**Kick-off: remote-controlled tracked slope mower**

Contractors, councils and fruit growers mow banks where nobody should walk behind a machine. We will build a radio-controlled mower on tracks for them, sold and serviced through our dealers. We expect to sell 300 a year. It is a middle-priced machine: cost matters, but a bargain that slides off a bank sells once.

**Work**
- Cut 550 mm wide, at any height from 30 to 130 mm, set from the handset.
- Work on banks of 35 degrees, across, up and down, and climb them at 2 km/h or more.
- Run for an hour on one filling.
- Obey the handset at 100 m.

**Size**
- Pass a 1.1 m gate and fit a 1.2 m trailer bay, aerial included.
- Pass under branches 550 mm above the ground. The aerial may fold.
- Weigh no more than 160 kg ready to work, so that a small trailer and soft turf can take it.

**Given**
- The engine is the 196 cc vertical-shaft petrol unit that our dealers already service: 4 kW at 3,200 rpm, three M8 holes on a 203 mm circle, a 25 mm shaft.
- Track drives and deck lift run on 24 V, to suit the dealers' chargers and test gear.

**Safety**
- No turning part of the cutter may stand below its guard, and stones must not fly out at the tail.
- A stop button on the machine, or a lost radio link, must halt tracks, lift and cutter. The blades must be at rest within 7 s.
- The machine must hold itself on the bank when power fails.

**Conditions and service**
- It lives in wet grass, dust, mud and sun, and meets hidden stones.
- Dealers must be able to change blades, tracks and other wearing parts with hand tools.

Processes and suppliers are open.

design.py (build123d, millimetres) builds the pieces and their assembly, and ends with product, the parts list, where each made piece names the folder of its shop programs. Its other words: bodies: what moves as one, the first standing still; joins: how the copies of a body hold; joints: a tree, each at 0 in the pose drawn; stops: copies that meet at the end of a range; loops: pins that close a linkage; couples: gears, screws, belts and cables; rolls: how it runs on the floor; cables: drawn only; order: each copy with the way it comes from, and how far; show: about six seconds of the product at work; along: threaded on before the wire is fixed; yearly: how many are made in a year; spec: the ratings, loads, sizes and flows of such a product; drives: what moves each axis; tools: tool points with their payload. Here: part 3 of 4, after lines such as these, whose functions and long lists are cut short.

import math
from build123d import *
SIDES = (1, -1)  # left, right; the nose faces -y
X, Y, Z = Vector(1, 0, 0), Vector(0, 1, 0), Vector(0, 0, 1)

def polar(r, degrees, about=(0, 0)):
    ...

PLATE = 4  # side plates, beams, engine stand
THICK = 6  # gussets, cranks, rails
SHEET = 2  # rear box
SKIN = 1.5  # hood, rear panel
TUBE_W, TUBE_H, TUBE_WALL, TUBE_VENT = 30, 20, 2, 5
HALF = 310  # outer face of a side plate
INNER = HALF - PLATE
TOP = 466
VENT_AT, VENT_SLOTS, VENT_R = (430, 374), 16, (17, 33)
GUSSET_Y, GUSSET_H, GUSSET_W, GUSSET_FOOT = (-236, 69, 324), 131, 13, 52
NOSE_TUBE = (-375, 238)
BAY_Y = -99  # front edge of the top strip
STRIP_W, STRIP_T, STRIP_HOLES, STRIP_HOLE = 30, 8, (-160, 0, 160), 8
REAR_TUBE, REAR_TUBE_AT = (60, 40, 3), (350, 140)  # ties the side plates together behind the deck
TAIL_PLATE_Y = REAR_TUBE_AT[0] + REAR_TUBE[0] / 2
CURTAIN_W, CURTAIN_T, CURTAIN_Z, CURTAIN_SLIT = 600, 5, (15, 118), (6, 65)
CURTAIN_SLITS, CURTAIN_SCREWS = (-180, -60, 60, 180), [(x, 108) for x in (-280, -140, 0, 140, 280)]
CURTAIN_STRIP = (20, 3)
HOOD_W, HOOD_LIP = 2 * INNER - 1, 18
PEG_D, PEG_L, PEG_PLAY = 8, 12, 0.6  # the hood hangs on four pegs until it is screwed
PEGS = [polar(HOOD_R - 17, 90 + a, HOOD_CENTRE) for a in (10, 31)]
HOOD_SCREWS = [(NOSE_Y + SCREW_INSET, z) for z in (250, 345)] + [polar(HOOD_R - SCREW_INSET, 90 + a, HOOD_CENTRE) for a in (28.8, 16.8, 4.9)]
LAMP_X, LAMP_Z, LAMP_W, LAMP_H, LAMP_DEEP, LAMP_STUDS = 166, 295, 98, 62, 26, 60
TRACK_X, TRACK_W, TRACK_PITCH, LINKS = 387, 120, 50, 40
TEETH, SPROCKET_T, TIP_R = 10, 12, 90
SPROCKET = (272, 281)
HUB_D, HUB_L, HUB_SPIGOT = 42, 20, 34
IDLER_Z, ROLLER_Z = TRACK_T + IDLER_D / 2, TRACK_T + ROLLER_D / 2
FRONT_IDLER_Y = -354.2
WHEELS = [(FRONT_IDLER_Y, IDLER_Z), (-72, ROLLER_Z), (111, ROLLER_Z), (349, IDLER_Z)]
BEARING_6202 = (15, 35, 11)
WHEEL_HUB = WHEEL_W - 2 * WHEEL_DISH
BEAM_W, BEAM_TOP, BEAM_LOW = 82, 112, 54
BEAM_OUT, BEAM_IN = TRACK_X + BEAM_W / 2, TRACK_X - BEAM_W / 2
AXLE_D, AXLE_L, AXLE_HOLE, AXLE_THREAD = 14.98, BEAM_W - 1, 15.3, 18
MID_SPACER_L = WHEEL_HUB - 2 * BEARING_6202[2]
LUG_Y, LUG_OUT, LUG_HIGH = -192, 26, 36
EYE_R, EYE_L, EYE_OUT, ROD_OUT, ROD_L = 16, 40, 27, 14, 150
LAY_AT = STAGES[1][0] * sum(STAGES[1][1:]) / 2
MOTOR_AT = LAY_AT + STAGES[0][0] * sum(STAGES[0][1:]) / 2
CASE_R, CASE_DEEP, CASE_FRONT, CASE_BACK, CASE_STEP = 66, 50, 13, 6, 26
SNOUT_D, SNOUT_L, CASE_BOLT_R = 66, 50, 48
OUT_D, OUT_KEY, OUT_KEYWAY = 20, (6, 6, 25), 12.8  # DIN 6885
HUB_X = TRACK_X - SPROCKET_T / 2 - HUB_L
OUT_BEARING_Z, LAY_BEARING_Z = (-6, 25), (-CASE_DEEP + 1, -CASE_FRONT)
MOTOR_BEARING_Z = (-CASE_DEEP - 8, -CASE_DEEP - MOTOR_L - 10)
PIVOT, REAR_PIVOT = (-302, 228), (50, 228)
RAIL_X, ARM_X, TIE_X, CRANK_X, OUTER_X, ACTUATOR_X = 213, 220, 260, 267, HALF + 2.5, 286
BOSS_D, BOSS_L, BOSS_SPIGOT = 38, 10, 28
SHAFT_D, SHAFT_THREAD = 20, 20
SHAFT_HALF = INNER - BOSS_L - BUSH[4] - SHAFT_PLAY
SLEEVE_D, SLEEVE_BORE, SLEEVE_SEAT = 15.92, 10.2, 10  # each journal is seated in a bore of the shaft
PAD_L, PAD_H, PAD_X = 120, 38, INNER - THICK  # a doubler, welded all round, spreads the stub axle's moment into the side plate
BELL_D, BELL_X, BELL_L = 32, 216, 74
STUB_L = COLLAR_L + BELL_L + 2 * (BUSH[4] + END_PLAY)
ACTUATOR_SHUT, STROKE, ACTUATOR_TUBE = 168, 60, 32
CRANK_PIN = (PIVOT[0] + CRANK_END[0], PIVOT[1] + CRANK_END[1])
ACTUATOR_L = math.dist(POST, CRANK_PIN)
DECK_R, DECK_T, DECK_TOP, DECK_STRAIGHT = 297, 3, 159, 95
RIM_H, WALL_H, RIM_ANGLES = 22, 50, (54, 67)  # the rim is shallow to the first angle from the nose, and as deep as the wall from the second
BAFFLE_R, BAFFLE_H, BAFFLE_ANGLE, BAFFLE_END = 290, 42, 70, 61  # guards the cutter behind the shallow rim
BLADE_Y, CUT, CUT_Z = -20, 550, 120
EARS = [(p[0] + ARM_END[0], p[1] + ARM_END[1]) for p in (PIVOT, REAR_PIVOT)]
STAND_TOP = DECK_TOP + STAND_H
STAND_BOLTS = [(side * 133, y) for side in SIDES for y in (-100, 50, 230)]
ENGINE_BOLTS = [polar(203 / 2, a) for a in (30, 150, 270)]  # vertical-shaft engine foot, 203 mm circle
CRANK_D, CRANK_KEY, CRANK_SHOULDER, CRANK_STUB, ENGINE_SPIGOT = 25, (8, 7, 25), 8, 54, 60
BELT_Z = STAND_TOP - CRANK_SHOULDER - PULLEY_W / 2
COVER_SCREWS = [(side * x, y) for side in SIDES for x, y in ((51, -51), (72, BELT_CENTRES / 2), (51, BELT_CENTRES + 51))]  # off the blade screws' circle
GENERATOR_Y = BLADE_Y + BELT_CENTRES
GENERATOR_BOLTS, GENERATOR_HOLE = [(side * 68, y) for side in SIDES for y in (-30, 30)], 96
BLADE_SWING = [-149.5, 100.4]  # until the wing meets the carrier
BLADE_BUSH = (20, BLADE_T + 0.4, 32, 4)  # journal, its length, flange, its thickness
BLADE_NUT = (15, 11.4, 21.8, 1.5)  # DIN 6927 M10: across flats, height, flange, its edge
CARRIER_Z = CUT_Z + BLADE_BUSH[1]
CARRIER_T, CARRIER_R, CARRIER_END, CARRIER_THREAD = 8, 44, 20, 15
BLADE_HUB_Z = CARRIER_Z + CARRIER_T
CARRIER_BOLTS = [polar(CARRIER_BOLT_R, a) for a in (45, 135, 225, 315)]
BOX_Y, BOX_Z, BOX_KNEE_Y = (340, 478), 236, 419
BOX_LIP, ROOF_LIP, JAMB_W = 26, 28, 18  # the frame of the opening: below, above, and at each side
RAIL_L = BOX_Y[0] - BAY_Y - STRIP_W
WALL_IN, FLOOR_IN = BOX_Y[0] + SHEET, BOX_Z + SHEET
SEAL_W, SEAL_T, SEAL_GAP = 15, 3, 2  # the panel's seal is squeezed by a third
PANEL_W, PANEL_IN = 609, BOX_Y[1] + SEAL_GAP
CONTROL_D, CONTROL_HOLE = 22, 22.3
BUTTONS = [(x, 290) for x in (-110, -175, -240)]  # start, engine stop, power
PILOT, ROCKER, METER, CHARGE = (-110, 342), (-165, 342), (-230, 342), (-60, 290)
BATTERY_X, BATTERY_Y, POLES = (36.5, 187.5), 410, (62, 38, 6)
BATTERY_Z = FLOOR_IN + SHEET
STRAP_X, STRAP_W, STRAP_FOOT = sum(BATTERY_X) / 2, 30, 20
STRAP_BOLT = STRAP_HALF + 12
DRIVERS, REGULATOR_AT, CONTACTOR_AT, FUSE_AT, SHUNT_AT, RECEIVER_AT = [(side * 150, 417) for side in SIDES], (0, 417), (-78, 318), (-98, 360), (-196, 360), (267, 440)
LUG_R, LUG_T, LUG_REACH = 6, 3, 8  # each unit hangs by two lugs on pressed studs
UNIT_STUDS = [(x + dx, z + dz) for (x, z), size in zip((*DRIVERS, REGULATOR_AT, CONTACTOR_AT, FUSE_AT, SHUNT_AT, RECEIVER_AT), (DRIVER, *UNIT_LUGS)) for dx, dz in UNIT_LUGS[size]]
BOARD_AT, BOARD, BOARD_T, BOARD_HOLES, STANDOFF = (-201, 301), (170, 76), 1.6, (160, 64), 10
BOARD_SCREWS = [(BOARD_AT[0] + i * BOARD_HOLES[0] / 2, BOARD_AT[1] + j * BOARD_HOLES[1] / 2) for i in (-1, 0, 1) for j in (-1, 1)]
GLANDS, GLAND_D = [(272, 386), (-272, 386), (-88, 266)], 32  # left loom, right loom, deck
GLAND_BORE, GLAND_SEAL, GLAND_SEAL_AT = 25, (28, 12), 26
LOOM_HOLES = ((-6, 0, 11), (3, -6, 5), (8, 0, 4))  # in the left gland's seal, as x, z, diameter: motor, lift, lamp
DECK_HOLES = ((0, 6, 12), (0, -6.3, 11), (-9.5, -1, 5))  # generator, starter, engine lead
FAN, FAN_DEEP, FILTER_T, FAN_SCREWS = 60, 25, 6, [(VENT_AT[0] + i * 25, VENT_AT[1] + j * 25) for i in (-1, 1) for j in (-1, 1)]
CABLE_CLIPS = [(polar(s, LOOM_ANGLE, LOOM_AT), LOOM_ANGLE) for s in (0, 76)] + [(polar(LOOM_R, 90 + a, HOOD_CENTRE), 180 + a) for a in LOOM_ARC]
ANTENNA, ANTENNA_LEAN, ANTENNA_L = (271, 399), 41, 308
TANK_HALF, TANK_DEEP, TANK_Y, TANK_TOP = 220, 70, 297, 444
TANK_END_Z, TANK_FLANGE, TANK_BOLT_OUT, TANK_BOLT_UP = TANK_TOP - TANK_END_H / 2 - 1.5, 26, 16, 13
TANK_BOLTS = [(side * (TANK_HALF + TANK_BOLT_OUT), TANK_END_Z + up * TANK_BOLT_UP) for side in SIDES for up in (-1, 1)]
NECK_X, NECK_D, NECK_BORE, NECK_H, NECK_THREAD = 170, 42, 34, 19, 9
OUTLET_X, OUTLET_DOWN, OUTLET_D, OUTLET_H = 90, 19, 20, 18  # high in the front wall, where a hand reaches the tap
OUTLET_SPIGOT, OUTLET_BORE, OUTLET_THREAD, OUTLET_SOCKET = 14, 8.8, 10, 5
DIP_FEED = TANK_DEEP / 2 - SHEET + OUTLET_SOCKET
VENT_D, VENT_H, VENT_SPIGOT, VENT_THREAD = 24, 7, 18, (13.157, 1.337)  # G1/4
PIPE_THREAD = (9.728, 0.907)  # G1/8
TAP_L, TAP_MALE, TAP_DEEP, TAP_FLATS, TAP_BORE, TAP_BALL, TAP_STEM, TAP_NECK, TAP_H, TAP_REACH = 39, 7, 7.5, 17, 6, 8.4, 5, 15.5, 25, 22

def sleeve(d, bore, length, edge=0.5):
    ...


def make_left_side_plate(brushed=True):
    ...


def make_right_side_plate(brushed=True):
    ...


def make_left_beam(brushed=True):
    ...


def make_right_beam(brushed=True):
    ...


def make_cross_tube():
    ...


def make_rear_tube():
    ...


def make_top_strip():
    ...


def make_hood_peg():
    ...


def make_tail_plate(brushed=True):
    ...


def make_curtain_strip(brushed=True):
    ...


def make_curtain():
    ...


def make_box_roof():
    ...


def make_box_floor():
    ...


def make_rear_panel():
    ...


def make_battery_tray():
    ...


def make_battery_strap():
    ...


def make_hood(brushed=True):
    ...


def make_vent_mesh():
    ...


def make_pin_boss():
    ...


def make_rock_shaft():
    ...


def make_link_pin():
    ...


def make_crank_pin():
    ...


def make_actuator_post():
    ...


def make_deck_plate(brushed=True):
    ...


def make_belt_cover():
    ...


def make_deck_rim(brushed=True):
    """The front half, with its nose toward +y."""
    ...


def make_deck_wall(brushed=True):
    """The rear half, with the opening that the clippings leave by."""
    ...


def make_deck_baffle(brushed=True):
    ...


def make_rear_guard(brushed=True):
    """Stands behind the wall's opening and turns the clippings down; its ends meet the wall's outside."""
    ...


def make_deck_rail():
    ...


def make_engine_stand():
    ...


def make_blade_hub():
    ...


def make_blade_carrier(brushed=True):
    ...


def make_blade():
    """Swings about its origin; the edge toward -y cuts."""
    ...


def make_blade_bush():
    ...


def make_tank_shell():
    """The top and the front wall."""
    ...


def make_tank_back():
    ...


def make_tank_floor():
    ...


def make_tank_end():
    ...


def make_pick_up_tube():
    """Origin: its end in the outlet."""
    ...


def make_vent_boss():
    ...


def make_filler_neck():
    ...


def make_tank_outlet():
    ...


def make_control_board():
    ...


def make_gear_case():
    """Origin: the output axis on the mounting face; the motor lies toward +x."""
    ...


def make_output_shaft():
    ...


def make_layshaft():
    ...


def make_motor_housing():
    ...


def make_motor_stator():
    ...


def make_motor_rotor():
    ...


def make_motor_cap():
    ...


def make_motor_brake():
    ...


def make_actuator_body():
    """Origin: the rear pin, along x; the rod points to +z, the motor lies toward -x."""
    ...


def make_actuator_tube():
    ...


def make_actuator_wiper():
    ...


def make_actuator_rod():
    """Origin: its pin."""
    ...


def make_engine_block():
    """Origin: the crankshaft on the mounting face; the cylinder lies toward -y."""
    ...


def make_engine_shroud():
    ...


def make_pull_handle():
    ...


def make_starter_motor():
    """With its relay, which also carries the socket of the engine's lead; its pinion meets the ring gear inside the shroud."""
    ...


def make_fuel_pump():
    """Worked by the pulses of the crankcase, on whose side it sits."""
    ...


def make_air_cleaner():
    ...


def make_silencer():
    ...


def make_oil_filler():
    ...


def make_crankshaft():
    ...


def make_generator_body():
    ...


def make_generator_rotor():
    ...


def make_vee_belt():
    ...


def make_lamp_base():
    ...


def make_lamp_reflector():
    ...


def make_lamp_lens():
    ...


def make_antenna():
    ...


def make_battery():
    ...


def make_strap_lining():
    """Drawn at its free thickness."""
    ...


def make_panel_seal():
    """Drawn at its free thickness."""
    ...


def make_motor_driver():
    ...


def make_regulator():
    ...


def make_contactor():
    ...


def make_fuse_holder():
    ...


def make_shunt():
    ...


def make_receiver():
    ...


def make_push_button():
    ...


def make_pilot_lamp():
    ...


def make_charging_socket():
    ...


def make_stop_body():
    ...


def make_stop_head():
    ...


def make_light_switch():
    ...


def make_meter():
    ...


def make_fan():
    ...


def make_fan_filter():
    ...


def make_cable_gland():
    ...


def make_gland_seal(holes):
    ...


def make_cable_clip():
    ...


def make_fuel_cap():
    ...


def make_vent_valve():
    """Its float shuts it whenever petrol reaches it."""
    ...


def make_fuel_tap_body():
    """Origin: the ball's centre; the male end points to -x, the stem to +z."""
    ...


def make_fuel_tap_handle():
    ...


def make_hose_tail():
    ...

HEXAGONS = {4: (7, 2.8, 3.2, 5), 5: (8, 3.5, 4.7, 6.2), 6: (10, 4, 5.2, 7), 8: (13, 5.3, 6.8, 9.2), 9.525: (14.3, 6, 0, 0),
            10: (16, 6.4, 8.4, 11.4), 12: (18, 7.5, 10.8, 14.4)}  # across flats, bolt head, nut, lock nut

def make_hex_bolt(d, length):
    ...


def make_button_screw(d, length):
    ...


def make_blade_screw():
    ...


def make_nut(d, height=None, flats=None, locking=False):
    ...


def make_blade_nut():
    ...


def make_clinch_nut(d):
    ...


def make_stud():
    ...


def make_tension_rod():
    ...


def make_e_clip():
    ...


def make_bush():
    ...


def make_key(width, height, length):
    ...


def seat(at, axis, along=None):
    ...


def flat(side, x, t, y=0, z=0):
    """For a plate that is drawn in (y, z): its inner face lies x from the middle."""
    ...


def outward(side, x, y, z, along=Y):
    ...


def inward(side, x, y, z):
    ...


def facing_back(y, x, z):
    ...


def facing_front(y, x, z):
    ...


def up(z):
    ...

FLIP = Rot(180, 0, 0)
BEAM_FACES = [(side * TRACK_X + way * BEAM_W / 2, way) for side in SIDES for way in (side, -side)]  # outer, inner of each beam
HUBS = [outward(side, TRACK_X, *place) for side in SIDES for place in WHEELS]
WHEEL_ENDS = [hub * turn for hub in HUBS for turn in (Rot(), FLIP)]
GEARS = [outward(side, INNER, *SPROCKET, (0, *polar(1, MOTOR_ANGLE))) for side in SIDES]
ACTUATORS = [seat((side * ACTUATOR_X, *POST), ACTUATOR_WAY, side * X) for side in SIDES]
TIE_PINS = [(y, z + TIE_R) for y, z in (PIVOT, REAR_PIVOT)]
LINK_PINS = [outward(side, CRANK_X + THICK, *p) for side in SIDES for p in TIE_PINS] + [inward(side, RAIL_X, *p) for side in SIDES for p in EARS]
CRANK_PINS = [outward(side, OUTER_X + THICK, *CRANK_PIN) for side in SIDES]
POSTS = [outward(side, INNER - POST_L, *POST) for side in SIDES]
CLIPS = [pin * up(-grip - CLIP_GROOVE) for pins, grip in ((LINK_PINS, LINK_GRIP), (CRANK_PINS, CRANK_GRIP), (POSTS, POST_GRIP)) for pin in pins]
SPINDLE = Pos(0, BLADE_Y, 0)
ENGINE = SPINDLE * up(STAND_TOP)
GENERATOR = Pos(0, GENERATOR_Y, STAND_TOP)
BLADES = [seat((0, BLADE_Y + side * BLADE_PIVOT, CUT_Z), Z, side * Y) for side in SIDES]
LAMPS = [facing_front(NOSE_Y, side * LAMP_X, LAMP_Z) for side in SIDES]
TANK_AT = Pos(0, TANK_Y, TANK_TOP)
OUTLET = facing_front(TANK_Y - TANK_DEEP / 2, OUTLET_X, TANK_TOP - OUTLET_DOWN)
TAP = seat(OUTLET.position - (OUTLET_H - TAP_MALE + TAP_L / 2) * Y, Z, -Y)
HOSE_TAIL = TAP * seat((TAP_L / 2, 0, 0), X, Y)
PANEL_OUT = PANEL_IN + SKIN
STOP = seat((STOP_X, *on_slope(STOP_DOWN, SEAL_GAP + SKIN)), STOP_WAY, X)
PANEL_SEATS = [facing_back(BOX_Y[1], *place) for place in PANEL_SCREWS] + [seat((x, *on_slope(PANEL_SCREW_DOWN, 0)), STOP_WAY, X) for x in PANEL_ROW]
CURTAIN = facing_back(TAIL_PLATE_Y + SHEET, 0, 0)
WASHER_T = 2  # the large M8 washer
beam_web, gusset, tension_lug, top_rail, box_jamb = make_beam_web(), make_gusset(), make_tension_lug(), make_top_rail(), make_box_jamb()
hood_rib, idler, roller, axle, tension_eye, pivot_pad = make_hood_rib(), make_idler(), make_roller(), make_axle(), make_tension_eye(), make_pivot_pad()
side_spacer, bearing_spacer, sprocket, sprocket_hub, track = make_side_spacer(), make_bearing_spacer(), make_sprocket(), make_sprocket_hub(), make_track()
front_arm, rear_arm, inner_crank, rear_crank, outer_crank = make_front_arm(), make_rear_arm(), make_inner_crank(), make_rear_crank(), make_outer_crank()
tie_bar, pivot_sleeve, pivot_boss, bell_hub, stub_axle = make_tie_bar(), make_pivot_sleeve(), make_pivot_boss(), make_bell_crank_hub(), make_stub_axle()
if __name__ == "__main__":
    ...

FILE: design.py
    link_pin, crank_pin, actuator_post, hood_peg, deck_rail = make_link_pin(), make_crank_pin(), make_actuator_post(), make_hood_peg(), make_deck_rail()
    blade, blade_bush, tank_end, bush, e_clip, tension_rod = make_blade(), make_blade_bush(), make_tank_end(), make_bush(), make_e_clip(), make_tension_rod()
    gear_case, output_shaft, layshaft, motor_housing = make_gear_case(), make_output_shaft(), make_layshaft(), make_motor_housing()
    motor_stator, motor_rotor, motor_cap, motor_brake = make_motor_stator(), make_motor_rotor(), make_motor_cap(), make_motor_brake()
    output_bearing, lay_bearing, motor_bearing, shaft_seal = sleeve(52, 25, 15), sleeve(24, 15, 5, 0.3), sleeve(32, 15, 8, 0.3), sleeve(47, 25, 7)
    actuator_body, actuator_tube, actuator_wiper, actuator_rod = make_actuator_body(), make_actuator_tube(), make_actuator_wiper(), make_actuator_rod()
    lamp_base, lamp_reflector, lamp_lens, cable_gland = make_lamp_base(), make_lamp_reflector(), make_lamp_lens(), make_cable_gland()
    battery, motor_driver, push_button, cable_clip, pin_boss = make_battery(), make_motor_driver(), make_push_button(), make_cable_clip(), make_pin_boss()
    inner_ring, outer_ring, loom_seal = sleeve(21.4, BEARING_6202[0], BEARING_6202[2], 0), sleeve(BEARING_6202[1], 21.9, BEARING_6202[2], 0), make_gland_seal(LOOM_HOLES)
    large_washer, washer_6, washer_12, standoff = sleeve(24, 8.4, WASHER_T, 0), sleeve(12, 6.4, 1.6, 0), sleeve(30, 13, 3, 0), sleeve(4.2, 3, STANDOFF, 0)
    screw_3x6, screw_4x20, screw_5x8, screw_5x10, screw_5x16 = (make_button_screw(*size) for size in ((3, 6), (4, 20), (5, 8), (5, 10), (5, 16)))
    screw_8x16, screw_8x20, blade_screw, sprocket_key = make_button_screw(8, 16), make_button_screw(8, 20), make_blade_screw(), make_key(*OUT_KEY)
    bolt_6x10, bolt_6x20, bolt_8x16, bolt_8x20, bolt_10x25, bolt_10x60 = (make_hex_bolt(*size) for size in ((6, 10), (6, 20), (8, 16), (8, 20), (10, 25), (10, 60)))
    lock_nut_4, lock_nut_5, lock_nut_8, lock_nut_12 = (make_nut(d, locking=True) for d in (4, 5, 8, 12))
    nut_8, nut_10, thin_nut_8, control_nut = make_nut(8), make_nut(10), make_nut(8, 4), make_nut(CONTROL_D, 4, 26)
    clinch_5, clinch_6, gland_nut, stud, blade_nut = make_clinch_nut(5), make_clinch_nut(6), make_nut(GLAND_D, 7, 40), make_stud(), make_blade_nut()

    assembly = Compound(children=[
        flat(1, INNER, PLATE) * make_left_side_plate(),  # Left side plate-1
        flat(-1, INNER, PLATE) * make_right_side_plate(),  # Right side plate-1
        Location() * make_left_beam(),  # Left beam-1
        Location() * make_right_beam(),  # Right beam-1
        *[flat(side, BEAM_IN, PLATE) * beam_web for side in SIDES],  # Beam web
        *[seat((side * HALF, y + THICK * (side > 0), BEAM_TOP), -side * Y, side * X) * gusset for side in SIDES for y in GUSSET_Y],  # Gusset
        *[seat((x, LUG_Y, IDLER_Z), Y, way * X) * tension_lug for x, way in BEAM_FACES],  # Tension lug
        Pos(0, *NOSE_TUBE) * make_cross_tube(),  # Cross tube-1
        Pos(0, *REAR_TUBE_AT) * make_rear_tube(),  # Rear tube-1
        Pos(0, BAY_Y + STRIP_W / 2, TOP - STRIP_T / 2) * make_top_strip(),  # Top strip-1
        *[seat((side * (INNER - TUBE_W / 2), BOX_Y[0] - RAIL_L / 2, TOP - TUBE_H / 2), Z, Y) * top_rail for side in SIDES],  # Top rail
        Location() * make_box_roof(),  # Box roof-1
        Location() * make_box_floor(),  # Box floor-1
        *[Pos(side * (INNER - JAMB_W / 2), 0, 0) * box_jamb for side in SIDES],  # Box jamb
        facing_back(TAIL_PLATE_Y, 0, 0) * make_tail_plate(),  # Tail plate-1
        *[facing_front(TAIL_PLATE_Y, *place) * clinch_5 for place in CURTAIN_SCREWS],  # Curtain clinch nut
        CURTAIN * make_curtain(),  # Curtain-1
        CURTAIN * up(CURTAIN_T) * make_curtain_strip(),  # Curtain strip-1
        *[CURTAIN * Pos(*place, CURTAIN_T + CURTAIN_STRIP[1]) * screw_5x16 for place in CURTAIN_SCREWS],  # Curtain screw
        *[outward(side, HALF - PEG_L / 2, *place) * hood_peg for side in SIDES for place in PEGS],  # Hood peg
        *[outward(side, INNER - BOSS_L, *PIVOT) * pivot_boss for side in SIDES],  # Pivot boss
        *[flat(side, PAD_X, THICK, *REAR_PIVOT) * pivot_pad for side in SIDES],  # Pivot pad
        *[post * actuator_post for post in POSTS],  # Actuator post

        Location() * make_hood(),  # Hood-1
        *[flat(side, HOOD_W / 2 - THICK, THICK) * hood_rib for side in SIDES],  # Hood rib
        Location() * make_vent_mesh(),  # Vent mesh-1
        *[outward(side, HALF, *place) * screw_5x10 for side in SIDES for place in HOOD_SCREWS],  # Hood screw
        *[lamp * lamp_base for lamp in LAMPS],  # Lamp base
        *[lamp * lamp_reflector for lamp in LAMPS],  # Lamp reflector
        *[lamp * lamp_lens for lamp in LAMPS],  # Lamp lens
        *[lamp * Pos(k * LAMP_STUDS / 2, 0, -SKIN) * FLIP * lock_nut_5 for lamp in LAMPS for k in SIDES],  # Lamp nut

        *[flat(side, TRACK_X, 0) * track for side in SIDES],  # Track
        *[HUBS[k] * idler for k in (0, 3, 4, 7)],  # Idler
        *[HUBS[k] * roller for k in (1, 2, 5, 6)],  # Roller
        *[hub * axle for hub in HUBS],  # Axle
        *[hub * up(-MID_SPACER_L / 2) * bearing_spacer for hub in HUBS],  # Bearing spacer
        *[end * up(MID_SPACER_L / 2) * inner_ring for end in WHEEL_ENDS],  # Wheel bearing inner ring
        *[end * up(MID_SPACER_L / 2) * outer_ring for end in WHEEL_ENDS],  # Wheel bearing outer ring
        *[end * up(WHEEL_HUB / 2) * side_spacer for end in WHEEL_ENDS],  # Side spacer
        *[end * up(BEAM_W / 2) * large_washer for k, end in enumerate(WHEEL_ENDS) if k % 8 > 1],  # Axle washer
        *[end * up(BEAM_W / 2 + (WASHER_T if k % 8 > 1 else PLATE)) * screw_8x16 for k, end in enumerate(WHEEL_ENDS)],  # Axle screw
        *[seat((x, *WHEELS[0]), way * X, Y) * tension_eye for x, way in BEAM_FACES],  # Tension eye
        *[facing_front(FRONT_IDLER_Y + EYE_L - PLATE - 2, x + way * ROD_OUT, IDLER_Z) * tension_rod for x, way in BEAM_FACES],  # Tension rod
        *[facing_back(FRONT_IDLER_Y + EYE_L, x + way * ROD_OUT, IDLER_Z) * thin_nut_8 for x, way in BEAM_FACES],  # Rod jam nut
        *[facing_front(LUG_Y, x + way * ROD_OUT, IDLER_Z) * nut_8 for x, way in BEAM_FACES],  # Tension nut
        *[facing_back(LUG_Y + THICK, x + way * ROD_OUT, IDLER_Z) * nut_8 for x, way in BEAM_FACES],  # Tension lock nut

        *[gear * gear_case for gear in GEARS],  # Gear case
        *[gear * output_shaft for gear in GEARS],  # Output shaft
        *[gear * up(z) * output_bearing for gear in GEARS for z in OUT_BEARING_Z],  # Output bearing
        *[gear * up(SNOUT_L - 7) * shaft_seal for gear in GEARS],  # Shaft seal
        *[gear * Pos(LAY_AT, 0) * layshaft for gear in GEARS],  # Layshaft
        *[gear * Pos(LAY_AT, 0, z) * lay_bearing for gear in GEARS for z in LAY_BEARING_Z],  # Layshaft bearing
        *[gear * Pos(MOTOR_AT, 0) * motor_housing for gear in GEARS],  # Motor housing
        *[gear * Pos(MOTOR_AT, 0) * motor_stator for gear in GEARS],  # Motor stator
        *[gear * Pos(MOTOR_AT, 0) * motor_rotor for gear in GEARS],  # Motor rotor
        *[gear * Pos(MOTOR_AT, 0, z) * motor_bearing for gear in GEARS for z in MOTOR_BEARING_Z],  # Motor bearing
        *[gear * Pos(MOTOR_AT, 0) * motor_cap for gear in GEARS],  # Motor cap
        *[gear * Pos(MOTOR_AT, 0) * motor_brake for gear in GEARS],  # Motor brake
        *[outward(side, HALF, *polar(CASE_BOLT_R, a, SPROCKET)) * bolt_8x16 for side in SIDES for a in range(0, 360, 90)],  # Gear case bolt
        *[gear * seat((OUT_D / 2 - 3.5, 0, HUB_X - INNER + (HUB_L + SPROCKET_T - 1) / 2), X, Z) * sprocket_key for gear in GEARS],  # Sprocket key
        *[gear * up(HUB_X - INNER) * sprocket_hub for gear in GEARS],  # Sprocket hub
        *[flat(side, HUB_X + HUB_L, SPROCKET_T, *SPROCKET) * sprocket for side in SIDES],  # Sprocket
        *[outward(side, TRACK_X + SPROCKET_T / 2, *SPROCKET) * washer_12 for side in SIDES],  # Sprocket washer
        *[outward(side, TRACK_X + SPROCKET_T / 2 + 3, *SPROCKET) * lock_nut_12 for side in SIDES],  # Sprocket nut

        outward(1, 0, *PIVOT) * make_rock_shaft(),  # Rock shaft-1
        *[flat(side, ARM_X, THICK, *PIVOT) * front_arm for side in SIDES],  # Front arm
        *[flat(side, CRANK_X, THICK, *PIVOT) * inner_crank for side in SIDES],  # Inner crank
        *[inward(side, CRANK_X, *CRANK_PIN) * pin_boss for side in SIDES],  # Pin boss
        *[flat(side, OUTER_X, THICK, *PIVOT) * outer_crank for side in SIDES],  # Outer crank
        *[inward(side, INNER - BOSS_L, *PIVOT) * bush for side in SIDES],  # Shaft bush
        *[outward(side, SHAFT_HALF - SLEEVE_SEAT, *PIVOT) * pivot_sleeve for side in SIDES],  # Pivot sleeve
        *[outward(side, OUTER_X + THICK, *PIVOT) * nut_10 for side in SIDES],  # Pivot nut
        *[outward(side, OUTER_X + THICK + HEXAGONS[10][2], *PIVOT) * bolt_10x60 for side in SIDES],  # Pivot bolt
        *[outward(side, BELL_X, *REAR_PIVOT) * bell_hub for side in SIDES],  # Bell crank hub
        *[flat(side, ARM_X, THICK, *REAR_PIVOT) * rear_arm for side in SIDES],  # Rear arm
        *[flat(side, CRANK_X, THICK, *REAR_PIVOT) * rear_crank for side in SIDES],  # Rear crank
        *[end * bush for side in SIDES for end in (outward(side, BELL_X + BELL_L, *REAR_PIVOT), inward(side, BELL_X, *REAR_PIVOT))],  # Bell crank bush
        *[inward(side, PAD_X, *REAR_PIVOT) * stub_axle for side in SIDES],  # Stub axle
        *[outward(side, HALF, *REAR_PIVOT) * bolt_10x25 for side in SIDES],  # Stub bolt
        *[inward(side, PAD_X - STUB_L, *REAR_PIVOT) * large_washer for side in SIDES],  # Stub washer
        *[inward(side, PAD_X - STUB_L - WASHER_T, *REAR_PIVOT) * screw_8x16 for side in SIDES],  # Stub screw
        *[flat(side, TIE_X, THICK, *TIE_PINS[0]) * tie_bar for side in SIDES],  # Tie bar
        *[pin * link_pin for pin in LINK_PINS],  # Link pin
        *[pin * crank_pin for pin in CRANK_PINS],  # Crank pin
        *[clip * e_clip for clip in CLIPS],  # E-clip
        *[actuator * actuator_body for actuator in ACTUATORS],  # Actuator body
        *[actuator * actuator_tube for actuator in ACTUATORS],  # Actuator tube
        *[actuator * actuator_wiper for actuator in ACTUATORS],  # Actuator wiper
        *[actuator * up(ACTUATOR_L) * actuator_rod for actuator in ACTUATORS],  # Actuator rod

        SPINDLE * up(DECK_TOP - DECK_T) * make_deck_plate(),  # Deck plate-1
        SPINDLE * Pos(0, -DECK_STRAIGHT, DECK_TOP - DECK_T - WALL_H) * Rot(0, 0, 180) * make_deck_rim(),  # Deck rim-1
        SPINDLE * up(DECK_TOP - DECK_T - WALL_H) * make_deck_wall(),  # Deck wall-1
        SPINDLE * up(DECK_TOP - DECK_T - BAFFLE_H) * Rot(0, 0, 180) * make_deck_baffle(),  # Deck baffle-1
        SPINDLE * up(DECK_TOP - DECK_T - WALL_H) * make_rear_guard(),  # Rear guard-1
        *[flat(side, RAIL_X, THICK) * deck_rail for side in SIDES],  # Deck rail
        *[SPINDLE * Pos(*place, DECK_TOP) * clinch_5 for place in COVER_SCREWS],  # Deck clinch nut
        SPINDLE * up(DECK_TOP - DECK_T - SHEET) * make_belt_cover(),  # Belt cover-1
        *[SPINDLE * Pos(*place, DECK_TOP - DECK_T - SHEET) * FLIP * screw_5x8 for place in COVER_SCREWS],  # Cover screw
        SPINDLE * up(DECK_TOP) * make_engine_stand(),  # Engine stand-1
        *[SPINDLE * Pos(*place, DECK_TOP - DECK_T) * FLIP * screw_8x20 for place in STAND_BOLTS],  # Stand screw
        *[SPINDLE * Pos(*place, DECK_TOP + PLATE) * lock_nut_8 for place in STAND_BOLTS],  # Stand nut
        ENGINE * make_engine_block(),  # Engine block-1
        ENGINE * make_engine_shroud(),  # Engine shroud-1
        ENGINE * make_air_cleaner(),  # Air cleaner-1
        ENGINE * make_silencer(),  # Silencer-1
        ENGINE * make_oil_filler(),  # Oil filler-1
        ENGINE * make_starter_motor(),  # Starter motor-1
        ENGINE * make_pull_handle(),  # Pull handle-1
        ENGINE * make_fuel_pump(),  # Fuel pump-1
        ENGINE * make_crankshaft(),  # Crankshaft-1
        *[ENGINE * Pos(*place, -PLATE) * FLIP * bolt_8x20 for place in ENGINE_BOLTS],  # Engine bolt
        GENERATOR * make_generator_body(),  # Generator body-1
        GENERATOR * make_generator_rotor(),  # Generator rotor-1
        *[GENERATOR * Pos(*place, 8) * washer_6 for place in GENERATOR_BOLTS],  # Generator washer
        *[GENERATOR * Pos(*place, 9.6) * bolt_6x20 for place in GENERATOR_BOLTS],  # Generator bolt
        *[GENERATOR * Pos(*place, -PLATE) * FLIP * clinch_6 for place in GENERATOR_BOLTS],  # Stand clinch nut
        SPINDLE * up(BELT_Z) * Rot(0, 0, 90) * make_vee_belt(),  # V-belt-1
        ENGINE * seat((CRANK_D / 2 - 4, 0, -CRANK_SHOULDER - CRANK_STUB / 2), X, Z) * make_key(*CRANK_KEY),  # Crank key-1
        SPINDLE * up(BLADE_HUB_Z) * make_blade_hub(),  # Blade hub-1
        SPINDLE * up(CARRIER_Z) * FLIP * sleeve(36, 10, 3, 0),  # Hub washer-1
        SPINDLE * up(CARRIER_Z - 3) * FLIP * make_hex_bolt(9.525, 31.75),  # Hub bolt-1
        SPINDLE * up(CARRIER_Z) * make_blade_carrier(),  # Blade carrier-1
        *[SPINDLE * Pos(*place, CARRIER_Z) * FLIP * screw_8x20 for place in CARRIER_BOLTS],  # Carrier screw
        *[place * blade for place in BLADES],  # Blade
        *[place * blade_bush for place in BLADES],  # Blade bush
        *[place * up(-BLADE_BUSH[3]) * FLIP * blade_screw for place in BLADES],  # Blade screw
        *[place * up(BLADE_BUSH[1] + CARRIER_T) * blade_nut for place in BLADES],  # Blade nut

        TANK_AT * make_tank_shell(),  # Tank shell-1
        TANK_AT * facing_front(TANK_DEEP / 2, 0, 0) * make_tank_back(),  # Tank back-1
        TANK_AT * make_tank_floor(),  # Tank floor-1
        *[Pos(0, TANK_Y, TANK_END_Z) * Rot(0, turn, 0) * Pos(TANK_HALF, 0) * tank_end for turn in (0, 180)],  # Tank end
        TANK_AT * Pos(NECK_X, 0) * make_filler_neck(),  # Filler neck-1
        TANK_AT * Pos(NECK_X, 0, NECK_H) * make_fuel_cap(),  # Fuel cap-1
        TANK_AT * make_vent_boss(),  # Vent boss-1
        TANK_AT * up(VENT_H) * make_vent_valve(),  # Vent valve-1
        OUTLET * make_tank_outlet(),  # Tank outlet-1
        TANK_AT * Pos(OUTLET_X, -DIP_FEED, -OUTLET_DOWN) * make_pick_up_tube(),  # Pick-up tube-1
        TAP * make_fuel_tap_body(),  # Fuel tap body-1
        TAP * make_fuel_tap_handle(),  # Fuel tap handle-1
        HOSE_TAIL * make_hose_tail(),  # Hose tail-1
        *[facing_front(BOX_Y[0] - SHEET, *place) * bolt_6x10 for place in TANK_BOLTS],  # Tank bolt
        *[facing_back(WALL_IN, *place) * clinch_6 for place in TANK_BOLTS],  # Tank clinch nut

        *[facing_back(WALL_IN, *place) * motor_driver for place in DRIVERS],  # Motor driver
        facing_back(WALL_IN, *REGULATOR_AT) * make_regulator(),  # Regulator-1
        facing_back(WALL_IN, *CONTACTOR_AT) * make_contactor(),  # Contactor-1
        facing_back(WALL_IN, *FUSE_AT) * make_fuse_holder(),  # Main fuse-1
        facing_back(WALL_IN, *RECEIVER_AT) * make_receiver(),  # Receiver-1
        facing_back(WALL_IN, *SHUNT_AT) * make_shunt(),  # Shunt-1
        *[facing_back(BOX_Y[0], *place) * stud for place in UNIT_STUDS],  # Unit stud
        *[facing_back(WALL_IN + LUG_T, *place) * lock_nut_4 for place in UNIT_STUDS],  # Unit nut
        *[facing_back(BOX_Y[0], *place) * standoff for place in BOARD_SCREWS],  # Standoff
        facing_back(BOX_Y[0] + STANDOFF, *BOARD_AT) * make_control_board(),  # Control board-1
        *[facing_back(BOX_Y[0] + STANDOFF + BOARD_T, *place) * screw_3x6 for place in BOARD_SCREWS],  # Board screw
        *[facing_front(BOX_Y[0], *place) * cable_gland for place in GLANDS],  # Cable gland
        *[facing_front(BOX_Y[0] - GLAND_SEAL_AT, *place) * Rot(0, turn, 0) * loom_seal for place, turn in zip(GLANDS, (0, 180))],  # Loom seal
        facing_front(BOX_Y[0] - GLAND_SEAL_AT, *GLANDS[2]) * make_gland_seal(DECK_HOLES),  # Deck loom seal-1
        *[facing_back(WALL_IN, *place) * gland_nut for place in GLANDS],  # Gland nut
        *[seat((side * INNER, *place), -side * X, (0, *polar(1, angle))) * cable_clip for side in SIDES for place, angle in CABLE_CLIPS],  # Cable clip
        inward(-1, INNER, *VENT_AT) * make_fan_filter(),  # Fan filter-1
        inward(-1, INNER - FILTER_T, *VENT_AT) * make_fan(),  # Fan-1
        *[outward(-1, HALF, *place) * screw_4x20 for place in FAN_SCREWS],  # Fan screw
        Pos(*ANTENNA, TOP) * make_antenna(),  # Antenna-1
        Pos(*ANTENNA, TOP - SHEET) * FLIP * make_nut(10, 8, 17),  # Antenna nut-1
        STOP * make_stop_body(),  # Stop button body-1
        STOP * make_stop_head(),  # Stop button head-1
        Pos(STRAP_X, BATTERY_Y, FLOOR_IN) * make_battery_tray(),  # Battery tray-1
        *[Pos(x, BATTERY_Y, BATTERY_Z) * battery for x in BATTERY_X],  # Battery
        Pos(STRAP_X, BATTERY_Y, FLOOR_IN) * make_battery_strap(),  # Battery strap-1
        Pos(STRAP_X, BATTERY_Y, FLOOR_IN) * make_strap_lining(),  # Strap lining-1
        *[Pos(STRAP_X + side * STRAP_BOLT, BATTERY_Y, FLOOR_IN + SHEET) * clinch_5 for side in SIDES],  # Strap clinch nut
        *[Pos(STRAP_X + side * STRAP_BOLT, BATTERY_Y, BOX_Z) * FLIP * screw_5x8 for side in SIDES],  # Strap screw
        facing_back(PANEL_IN, 0, 0) * make_rear_panel(),  # Rear panel-1
        facing_back(PANEL_IN, 0, 0) * make_panel_seal(),  # Panel seal-1
        *[place * up(-SHEET) * FLIP * clinch_5 for place in PANEL_SEATS],  # Panel clinch nut
        *[place * up(SEAL_GAP + SKIN) * screw_5x10 for place in PANEL_SEATS],  # Panel screw
        *[facing_back(PANEL_OUT, *place) * push_button for place in BUTTONS[:2]],  # Push button
        facing_back(PANEL_OUT, *BUTTONS[2]) * push_button,  # Power button-1
        facing_back(PANEL_OUT, *PILOT) * make_pilot_lamp(),  # Pilot lamp-1
        facing_back(PANEL_OUT, *CHARGE) * make_charging_socket(),  # Charging socket-1
        *[facing_front(PANEL_IN, *place) * control_nut for place in BUTTONS + [PILOT, CHARGE]],  # Control nut
        STOP * up(-SKIN) * FLIP * control_nut,  # Control nut-6
        facing_back(PANEL_OUT, *ROCKER) * make_light_switch(),  # Light switch-1
        facing_back(PANEL_OUT, *METER) * make_meter(),  # Meter-1
    ])


# The product

RED, BLACK, ZINC = "#d8231f paint", "#1b1c1e paint", "zinc steel"
STEEL, STRONG_STEEL, SHEET_STEEL, TURNING_STEEL = "mild steel S235", "structural steel S355", "steel DC01", "free-cutting steel 11SMnPb30"
GEAR_MOTOR = "brushless gear motor 24 V 350 W 3000 rpm (4000 light, at 28 V) with Hall sensors, spring brake with hand release, and two-stage spur gearbox reducer 40:1"
WHEEL_BEARING = "sealed ball bearing 6202-2RS, 15 x 35 x 11"
ACTUATOR = "electric linear actuator 24 V, 1500 N, 6 mm/s, stroke 60, with end switches"
PETROL_ENGINE = ("vertical-shaft four-stroke petrol engine (combustion motor) 196 cc, 4 kW at 3200 rpm, pumped oil, shaft 25 mm, with 24 V 400 W ring-gear starter, "
                 "recoil starter, decompressor, automatic choke, pulse fuel pump with filter, and spark arrester")
DYNAMO = "permanent-magnet generator 28 V 900 W with A-section pulley 71"
HEADLAMP = "LED headlamp 24 V 6 W, 98 x 62, with two M5 studs and a two-pin socket"
FUEL_TAP = "mini ball valve G1/8, male to female, T handle, 15 bar, FKM seals"
STOP_BUTTON = "emergency stop button 22 mm, 40 mm low head, twist release, 2 NC, 10 A"
GLAND = "cable gland M32 x 1.5 with a multi-hole seal, nylon, IP68"
LIFT_RANGE = [ACTUATOR_SHUT - ACTUATOR_L + 0.1, ACTUATOR_SHUT + STROKE - ACTUATOR_L - 0.3]  # cutting height 20 to 150
NUT_RUN = LUG_Y - HEXAGONS[8][2] - FRONT_IDLER_Y - EYE_L - 4  # from the lug to the jam nut
NAMES = {1: "left", -1: "right"}
WHEEL_NAMES = ("front idler", "front roller", "rear roller", "rear idler")
WHEEL_COPIES = ("Idler-1", "Roller-1", "Roller-2", "Idler-2", "Idler-3", "Roller-3", "Roller-4", "Idler-4")


def made(name, material, finish, *threads):
    return {name: {"folder": name.lower().replace(" ", "_").replace("-", "_"), "material": material, "finish": finish, **({"threads": list(threads)} if threads else {})}}


def unit(name, bought, material, finish, grams, *threads):
    return {name: {"bought": bought, "material": material, "finish": finish, "grams": grams, **({"threads": list(threads)} if threads else {})}}


def thread(d, pitch, z0, z1, at=(0, 0), male=False):
    return {"male": male, "d": d, "pitch": pitch, "from": [*at, z0], "to": [*at, z1]}


def copies(name, *numbers):
    return [f"{name}-{n}" for n in numbers]


def first(name, count):
    return copies(name, *range(1, count + 1))


def share(side, name, each=1):
    """One side's copies of a piece; the left ones are counted first."""
    return copies(name, *range(1 + each * (side < 0), 1 + each * (1 + (side < 0))))


def own(side, *names):
    return [share(side, name)[0] for name in names]


def put(what, way=None, travel=60):
    return {"put": [what] if isinstance(what, str) else what, **({"from": list(way), "travel": travel} if way else {})}


def lead(what, *moves):
    return {"put": [what] if isinstance(what, str) else what, "path": [list(move) for move in moves]}


def group(name, *steps):
    return {"group": name, "steps": list(steps)}


def hinge(name, on, at, axis=X, **more):
    return {"name": name, "type": "hinge", "on": on, "moves": name, "at": list(at), "axis": list(axis), **more}


# Screws in tapped holes and clinch nuts are set with medium thread-locking compound, the tank's pipe threads with a petrol-proof sealant.
pieces = {
    **made("Left side plate", STEEL, RED), **made("Right side plate", STEEL, RED), **made("Left beam", STEEL, RED), **made("Right beam", STEEL, RED),
    **made("Beam web", STEEL, RED), **made("Gusset", STEEL, RED), **made("Tension lug", STEEL, RED), **made("Cross tube", STEEL, RED),
    **made("Top rail", STEEL, RED), **made("Box roof", SHEET_STEEL, RED), **made("Box floor", SHEET_STEEL, RED), **made("Pivot boss", STEEL, RED),
    **made("Actuator post", STRONG_STEEL, RED), **made("Hood", SHEET_STEEL, RED), **made("Hood rib", STEEL, RED), **made("Vent mesh", SHEET_STEEL, RED),
    **made("Rear tube", STEEL, RED), **made("Top strip", STEEL, RED), **made("Box jamb", SHEET_STEEL, RED), **made("Hood peg", STEEL, RED),
    **made("Pivot pad", STRONG_STEEL, RED), **made("Tail plate", SHEET_STEEL, RED), **made("Curtain", "rubber EPDM", "black rubber"), **made("Curtain strip", STEEL, BLACK),
    **made("Rear panel", SHEET_STEEL, RED), **made("Battery tray", SHEET_STEEL, RED), **made("Battery strap", SHEET_STEEL, BLACK),
    **made("Idler", "PA6", "#d9c49c plastic"), **made("Roller", "PA6", "#d9c49c plastic"),
    **made("Axle", TURNING_STEEL, ZINC, *[thread(8, 1.25, end * AXLE_L / 2, end * (AXLE_L / 2 - AXLE_THREAD)) for end in SIDES]),
    **made("Side spacer", TURNING_STEEL, ZINC), **made("Bearing spacer", TURNING_STEEL, ZINC),
    **made("Tension eye", STEEL, BLACK), **made("Sprocket", STRONG_STEEL, "#3a3c40 paint"), **made("Sprocket hub", STRONG_STEEL, "#3a3c40 paint"),
    **made("Rock shaft", STRONG_STEEL, BLACK, *[thread(10, 1.5, end * (SHAFT_HALF - SLEEVE_SEAT), end * (SHAFT_HALF - SLEEVE_SEAT - SHAFT_THREAD)) for end in SIDES]),
    **made("Front arm", STEEL, BLACK), **made("Rear arm", STEEL, BLACK), **made("Inner crank", STRONG_STEEL, BLACK), **made("Pin boss", STEEL, BLACK),
    **made("Rear crank", STEEL, BLACK), **made("Outer crank", STEEL, BLACK), **made("Tie bar", STEEL, BLACK), **made("Bell crank hub", STEEL, BLACK),
    **made("Pivot sleeve", "steel C45", ZINC), **made("Stub axle", "steel C45", ZINC), **made("Link pin", "steel C45", ZINC), **made("Crank pin", "alloy steel 42CrMo4", ZINC),
    **made("Deck plate", STEEL, "#26282c paint"), **made("Deck rim", STEEL, "#26282c paint"), **made("Deck rail", STEEL, "#26282c paint"), **made("Engine stand", STEEL, BLACK),
    **made("Deck wall", STEEL, "#26282c paint"), **made("Deck baffle", STEEL, "#26282c paint"), **made("Rear guard", STEEL, "#26282c paint"), **made("Belt cover", SHEET_STEEL, BLACK),
    **made("Blade hub", "steel C45", ZINC), **made("Blade carrier", STRONG_STEEL, ZINC), **made("Blade", "wear steel 450 HB", BLACK), **made("Blade bush", "alloy steel 42CrMo4", ZINC),
    **made("Tank back", SHEET_STEEL, BLACK), **made("Tank floor", SHEET_STEEL, BLACK), **made("Pick-up tube", STEEL, "blackened steel"),
    **made("Vent boss", STEEL, BLACK, thread(*VENT_THREAD, -SHEET, VENT_H)),
    **made("Tank shell", SHEET_STEEL, BLACK), **made("Tank end", SHEET_STEEL, BLACK), **made("Tank outlet", STEEL, BLACK, thread(*PIPE_THREAD, OUTLET_H - OUTLET_THREAD, OUTLET_H)),
    **made("Filler neck", STEEL, BLACK, thread(NECK_D, 1.5, NECK_H - NECK_THREAD, NECK_H, male=True)), **made("Control board", "FR4", "green"),

    **unit("Track", "rubber track 120 x 50 x 40, with steel cores and cords", "rubber", "black rubber", 8500),
    **unit("Wheel bearing inner ring", WHEEL_BEARING, "bearing steel", "steel", 15), **unit("Wheel bearing outer ring", WHEEL_BEARING, "bearing steel", "steel", 30),
    **unit("Gear case", GEAR_MOTOR, "die-cast aluminium", BLACK, 2300, *[thread(8, 1.25, 0, 0.4 - CASE_FRONT, polar(CASE_BOLT_R, a)) for a in (45, 135, 225, 315)]),
    **unit("Output shaft", GEAR_MOTOR, "hardened steel", "steel", 1600, thread(12, 1.75, HUB_X - INNER + HUB_L + SPROCKET_T - 1, HUB_X - INNER + HUB_L + SPROCKET_T + 19, male=True)),
    **unit("Output bearing", GEAR_MOTOR, "bearing steel", "steel", 128), **unit("Shaft seal", GEAR_MOTOR, "steel and NBR", "black plastic", 15),
    **unit("Layshaft", GEAR_MOTOR, "hardened steel", "steel", 850), **unit("Layshaft bearing", GEAR_MOTOR, "bearing steel", "steel", 8),
    **unit("Motor housing", GEAR_MOTOR, "aluminium", "aluminium", 310), **unit("Motor stator", GEAR_MOTOR, "electrical steel and copper", "copper", 1500),
    **unit("Motor rotor", GEAR_MOTOR, "steel and magnets", "steel", 900), **unit("Motor bearing", GEAR_MOTOR, "bearing steel", "steel", 26),
    **unit("Motor cap", GEAR_MOTOR, "die-cast aluminium", BLACK, 450), **unit("Motor brake", GEAR_MOTOR, "steel and copper", "steel", 550),
    **unit("Actuator body", ACTUATOR, "zinc and steel", BLACK, 600), **unit("Actuator tube", ACTUATOR, "aluminium", "aluminium", 60),
    **unit("Actuator wiper", ACTUATOR, "acetal", "black plastic", 5), **unit("Actuator rod", ACTUATOR, "stainless steel", "aluminium", 200),
    **unit("Engine block", PETROL_ENGINE, "cast aluminium", "#55575a paint", 7400, *[thread(8, 1.25, 0, 19, place) for place in ENGINE_BOLTS]),
    **unit("Engine shroud", PETROL_ENGINE, "pressed steel", BLACK, 1200), **unit("Air cleaner", PETROL_ENGINE, "PP", "black plastic", 400),
    **unit("Starter motor", PETROL_ENGINE, "steel and copper", BLACK, 1500), **unit("Pull handle", PETROL_ENGINE, "PA6", "black plastic", 25),
    **unit("Fuel pump", PETROL_ENGINE, "zinc", "zinc", 140),
    **unit("Silencer", PETROL_ENGINE, "steel", BLACK, 1400), **unit("Oil filler", PETROL_ENGINE, "PA6", "yellow plastic", 80),
    **unit("Crankshaft", PETROL_ENGINE, "forged steel and cast iron", "steel", 4400, thread(9.525, 1.058, -CRANK_SHOULDER - CRANK_STUB, 27 - CRANK_SHOULDER - CRANK_STUB)),
    **unit("Generator body", DYNAMO, "aluminium, steel and copper", BLACK, 2900), **unit("Generator rotor", DYNAMO, "steel and magnets", "steel", 1600),
    "V-belt": {"bought": "V-belt A, 13 x 8, inside length 630", "material": "rubber", "finish": "black rubber", "grams": 69, "flexible": True},
    **unit("Lamp base", HEADLAMP, "PC", "#e0504c plastic", 40, *[thread(5, 0.8, 0, -11, (k * LAMP_STUDS / 2, 0), True) for k in SIDES]),
    **unit("Lamp reflector", HEADLAMP, "PC", "white plastic", 40), **unit("Lamp lens", HEADLAMP, "PC", "clear", 27),
    **unit("Antenna", "whip antenna 2.4 GHz, 330 long, with knuckle and M10 x 1 bulkhead foot", "brass in a sheath", "#3c3e40 plastic", 45, thread(10, 1, 0, -12, male=True)),
    **unit("Battery", "sealed lead-acid traction battery 12 V 12 Ah, 151 x 98 x 95, with M5 bolt terminals", "lead in ABS", "black plastic", 3900),
    **unit("Motor driver", "brushless motor driver 24 V, 20 A, 40 A peak, with Hall inputs and brake output", "aluminium", "aluminium", 450),
    **unit("Regulator", "generator regulator 28 V 35 A with a shunt input that limits the charging current, and a short-circuit brake", "aluminium", "aluminium", 480),
    **unit("Contactor", "DC contactor 100 A, coil 24 V 4 W", "PA6 and copper", "black plastic", 220),
    **unit("Main fuse", "fuse block 32 V with strip fuses of 100, 40 and 40 A and blade fuses of 10 and 5 A", "PA6 and copper", "black plastic", 85),
    **unit("Shunt", "current shunt 100 A 50 mV, with two M6 terminals", "manganin and brass", "black plastic", 60),
    **unit("Receiver", "radio receiver 2.4 GHz, 6 channels, 5 V, with failsafe", "ABS", "black plastic", 20),
    **unit("Fan", "axial fan 60 x 60 x 25, 24 V, 2 W, IP55, with M4 inserts", "PBT", "black plastic", 68,
           *[thread(4, 0.7, 0, FAN_DEEP, (y - VENT_AT[0], z - VENT_AT[1])) for y, z in FAN_SCREWS]),
    **unit("Fan filter", "fan filter 60 x 60 x 6, with a washable foam pad", "PP", "black plastic", 8),
    **unit("Charging socket", "sealed charging socket 22 mm, two female contacts, 24 V 10 A, with a cap", "PA6", "black plastic", 20, thread(CONTROL_D, 1, 0, -14, male=True)),
    **unit("Antenna nut", "hexagon weld nut DIN929 M10 x 1, plain steel", "mild steel", RED, 10, thread(10, 1, 0, 8)),
    **unit("Stop button body", STOP_BUTTON, "PA6", "yellow plastic", 40, thread(CONTROL_D, 1, 0, -14, male=True)), **unit("Stop button head", STOP_BUTTON, "PA6", "red plastic", 14),
    **unit("Push button", "sealed push button 22 mm, momentary, 24 V 5 A", "stainless steel", "stainless steel", 35, thread(CONTROL_D, 1, 0, -14, male=True)),
    **unit("Power button", "sealed push button 22 mm, latching, 24 V 20 A", "stainless steel", "stainless steel", 35, thread(CONTROL_D, 1, 0, -14, male=True)),
    **unit("Pilot lamp", "LED signal lamp 22 mm, 24 V 0.5 W", "PC", "green plastic", 18, thread(CONTROL_D, 1, 0, -14, male=True)),
    **unit("Control nut", "panel nut M22 x 1", "brass", "chrome", 7, thread(CONTROL_D, 1, 0, 4)),
    **unit("Meter", "panel voltmeter and hour meter 24 V, 48 x 29, snap-in", "ABS", "black plastic", 22),
    **unit("Fuel cap", "sealed fuel cap M42 x 1.5 with an NBR gasket and a one-way valve that only lets air in", "acetal", "#2a78b8 plastic", 20, thread(NECK_D, 1.5, 0, -11)),
    **unit("Vent valve", "roll-over tank vent valve G1/4 with float, FKM seat and sintered breather", "brass", "nickel", 45, thread(*VENT_THREAD, 0, -8, male=True)),
    **unit("Fuel tap body", FUEL_TAP, "brass", "nickel", 45, *[
        {"male": end < 0, "d": PIPE_THREAD[0], "pitch": PIPE_THREAD[1], "from": [end * TAP_L / 2, 0, 0], "to": [end * (TAP_L / 2 - length), 0, 0]} for end, length in ((-1, TAP_MALE), (1, TAP_DEEP))]),
    **unit("Fuel tap handle", FUEL_TAP, "aluminium", "red paint", 6),
    **unit("Hose tail", "hose barb fitting G1/8, hose 6 mm, straight, brass", "brass", "brass", 13.1, thread(*PIPE_THREAD, -1, -TAP_MALE, male=True)),
    **unit("Cable clip", "self-adhesive cable clip 16 x 16, nylon", "PA6", "black plastic", 1),
    **unit("Strap lining", "self-adhesive EPDM foam tape 25 x 6", "EPDM foam", "black rubber", 10),
    **unit("Panel seal", "self-adhesive EPDM foam tape 15 x 3", "EPDM foam", "black rubber", 12),
    **unit("Sprocket washer", "large washer 13 x 30 x 3, zinc steel", "mild steel", ZINC, 13.5),
    **unit("Cable gland", GLAND, "PA6", "black plastic", 30, thread(GLAND_D, 1.5, 0, -10, male=True)),
    **unit("Loom seal", GLAND, "rubber NBR", "black rubber", 7), **unit("Deck loom seal", GLAND, "rubber NBR", "black rubber", 5),
    **unit("Gland nut", "gland locknut M32 x 1.5, nylon", "PA6", "black plastic", 5, thread(GLAND_D, 1.5, 0, 7)),
    **unit("Hub bolt", "hexagon bolt 3/8-24 UNF x 1 1/4, grade 8", "steel", ZINC, 26, thread(9.525, 1.058, 0, -31.75, male=True)),
    **unit("Blade nut", "all-metal prevailing-torque flange lock nut DIN6927 M10, class 10", "steel", ZINC, 13, thread(10, 1.5, 0, BLADE_NUT[1])),
    **unit("Hub washer", "hardened washer 10 x 36 x 3", "steel", ZINC, 22),
    **unit("Sprocket key", "parallel key DIN6885 A 6 x 6 x 25, steel C45", "steel C45", "bright steel", 6.7),
    **unit("Crank key", "parallel key DIN6885 A 8 x 7 x 25, steel C45", "steel C45", "bright steel", 10),
    **{name: {"bought": "flanged sintered bush 16 x 22 x 16, flange 28 x 3", "material": "sintered bronze SINT-A50, oil-soaked", "finish": "bronze", "grams": 23.6}
       for name in ("Shaft bush", "Bell crank bush")},
    **{name: {"bought": "large or penny washer ISO7093 M8, 24 x 2, zinc steel", "material": "mild steel", "finish": ZINC, "grams": 6.2} for name in ("Axle washer", "Stub washer")},
    "Tension rod": {"bought": f"ROD M8x{ROD_L}", "finish": "blackened steel"},
    **{name: {"bought": bought, **({"finish": ZINC} if bought.startswith("ISO") else {})} for bought, names in {
        "SWITCH rocker": ("Light switch",), "DIN6799 8": ("E-clip",),
        "ISO7045 M3x6": ("Board screw",), "ISO7380 M4x20": ("Fan screw",), "ISO7380 M5x8": ("Strap screw", "Cover screw"), "ISO7380 M5x10": ("Hood screw", "Panel screw"),
        "ISO7380 M5x16": ("Curtain screw",), "ISO7380 M8x16": ("Axle screw", "Stub screw"), "ISO7380 M8x20": ("Stand screw", "Carrier screw"), "ISO10642 M10x30": ("Blade screw",),
        "ISO4017 M6x10": ("Tank bolt",), "ISO4017 M6x20": ("Generator bolt",), "ISO4017 M8x16": ("Gear case bolt",), "ISO4017 M8x20": ("Engine bolt",),
        "ISO4017 M10x25": ("Stub bolt",), "ISO4017 M10x60": ("Pivot bolt",),
        "ISO10511 M4": ("Unit nut",), "ISO7040 M5": ("Lamp nut",), "ISO7040 M8": ("Stand nut",), "ISO7040 M12": ("Sprocket nut",),
        "ISO4032 M8": ("Tension nut", "Tension lock nut"), "ISO4032 M10": ("Pivot nut",), "ISO4035 M8": ("Rod jam nut",),
        "ISO7089 M6": ("Generator washer",), "STUD M4x12": ("Unit stud",), "STANDOFF M3x10": ("Standoff",),
        "CLINCH M5": ("Panel clinch nut", "Strap clinch nut", "Deck clinch nut", "Curtain clinch nut"), "CLINCH M6": ("Tank clinch nut", "Stand clinch nut")}.items() for name in names},
}

engine = ["Engine block-1", "Engine shroud-1", "Air cleaner-1", "Silencer-1", "Oil filler-1", "Starter motor-1", "Pull handle-1", "Fuel pump-1"]
pan = ["Deck rim-1", "Deck wall-1", "Deck baffle-1", "Rear guard-1", *first("Deck rail", 2)]
bodies = {
    "frame": ["Left side plate-1"],
    "rock shaft": ["Rock shaft-1", *copies("Link pin", 1, 3, 5, 7), *copies("E-clip", 1, 3, 5, 7, 9, 10)] + [
        copy for side in SIDES for copy in own(side, "Front arm", "Inner crank", "Pin boss", "Outer crank", "Pivot sleeve", "Pivot nut", "Pivot bolt", "Crank pin")],
    "deck": ["Deck plate-1", *pan, "Engine stand-1", *first("Stand screw", 6), *first("Stand nut", 6), *engine,
             *first("Engine bolt", 3), "Generator body-1", *first("Generator washer", 4), *first("Generator bolt", 4), *first("Stand clinch nut", 4),
             "V-belt-1", "Belt cover-1", *first("Cover screw", 6), *first("Deck clinch nut", 6)],
    "cutter": ["Crankshaft-1", "Crank key-1", "Blade hub-1", "Hub washer-1", "Hub bolt-1", "Blade carrier-1", *first("Carrier screw", 4),
               *first("Blade bush", 2), *first("Blade screw", 2), *first("Blade nut", 2)],
    "generator": ["Generator rotor-1"], "rear blade": ["Blade-1"], "front blade": ["Blade-2"], "fuel tap": ["Fuel tap handle-1"],
}
# The actuators' stroke bounds every hinge of the lift, so these carry no range of their own; the rock shaft turns from 10 degrees up to 32 down
joints = [
    hinge("rock shaft", "frame", (0, *PIVOT)), hinge("deck", "rock shaft", (0, *EARS[0])),
    hinge("cutter", "deck", (0, BLADE_Y, STAND_TOP), -Z), hinge("generator", "deck", (0, GENERATOR_Y, STAND_TOP), -Z),
    hinge("rear blade", "cutter", BLADES[0].position, Z, range=BLADE_SWING), hinge("front blade", "cutter", BLADES[1].position, Z, range=BLADE_SWING),
    hinge("fuel tap", "frame", TAP.position, Z, range=[0, 90], holds_by=["Fuel tap handle-1", "Fuel tap body-1"]),
]
couples = [{"follows": "generator", "drive": "cutter", "between": ["Generator rotor-1", "Blade hub-1"], "belt": "V-belt-1"}]
drives = [{"joint": "cutter", "by": ["Engine block-1", "Crankshaft-1"], "rated": 11, "peak": 12.4, "speed": 19200}]
loops = []
stops = [{"joint": joint, "at": end, "between": [blade, "Blade carrier-1"]} for joint, blade in (("rear blade", "Blade-1"), ("front blade", "Blade-2")) for end in BLADE_SWING]

# MIG welds, and TIG on the tank, which is tested under air; mesh and tray are spot welded. Clinch parts are pressed in; clips, seal and lining come with their adhesive.
joins = [["Hood-1", "Vent mesh-1", "weld"], ["Deck rim-1", "Deck wall-1", "weld"], ["Meter-1", "Rear panel-1", "snap"], ["Light switch-1", "Rear panel-1", "snap"],
         ["Tail plate-1", "Rear tube-1", "weld"], ["Antenna nut-1", "Box roof-1", "weld"], ["Pick-up tube-1", "Tank outlet-1", "weld"]]
joins += [[copy, "Box floor-1", "weld"] for copy in ("Box roof-1", "Battery tray-1", "Tail plate-1")]
joins += [[copy, "Deck plate-1", "weld"] for copy in pan]
joins += [[copy, "Rock shaft-1", "weld"] for copy in first("Front arm", 2) + first("Inner crank", 2)]
joins += [[copy, "Tank shell-1", "weld"] for copy in first("Tank end", 2) + ["Tank back-1", "Tank floor-1", "Filler neck-1", "Tank outlet-1", "Vent boss-1"]]
joins += [[copy, sheet, "weld"] for copy in first("Tank end", 2) for sheet in ("Tank back-1", "Tank floor-1")] + [["Tank back-1", "Tank floor-1", "weld"]]
floor_nuts, roof_nuts = first("Panel clinch nut", 5), copies("Panel clinch nut", *range(10, 15))
jamb_nuts = {"Box jamb-1": copies("Panel clinch nut", 6, 7), "Box jamb-2": copies("Panel clinch nut", 8, 9)}
joins += [[copy, sheet, "press"] for sheet, pressed in {
    "Box roof-1": first("Standoff", 6) + first("Unit stud", 14) + first("Tank clinch nut", 4) + roof_nuts, "Box floor-1": floor_nuts, **jamb_nuts,
    "Tail plate-1": first("Curtain clinch nut", 5), "Battery strap-1": first("Strap clinch nut", 2), "Deck plate-1": first("Deck clinch nut", 6),
    "Engine stand-1": first("Stand clinch nut", 4)}.items() for copy in pressed]
joins += [["Strap lining-1", "Battery strap-1", "glue"], ["Panel seal-1", "Rear panel-1", "glue"]]
cross_members = ["Cross tube-1", "Top strip-1", "Rear tube-1"]

side_frames, running_gear, gear_motors, actuators, linkage, tracks = [], [], [], [], [], []
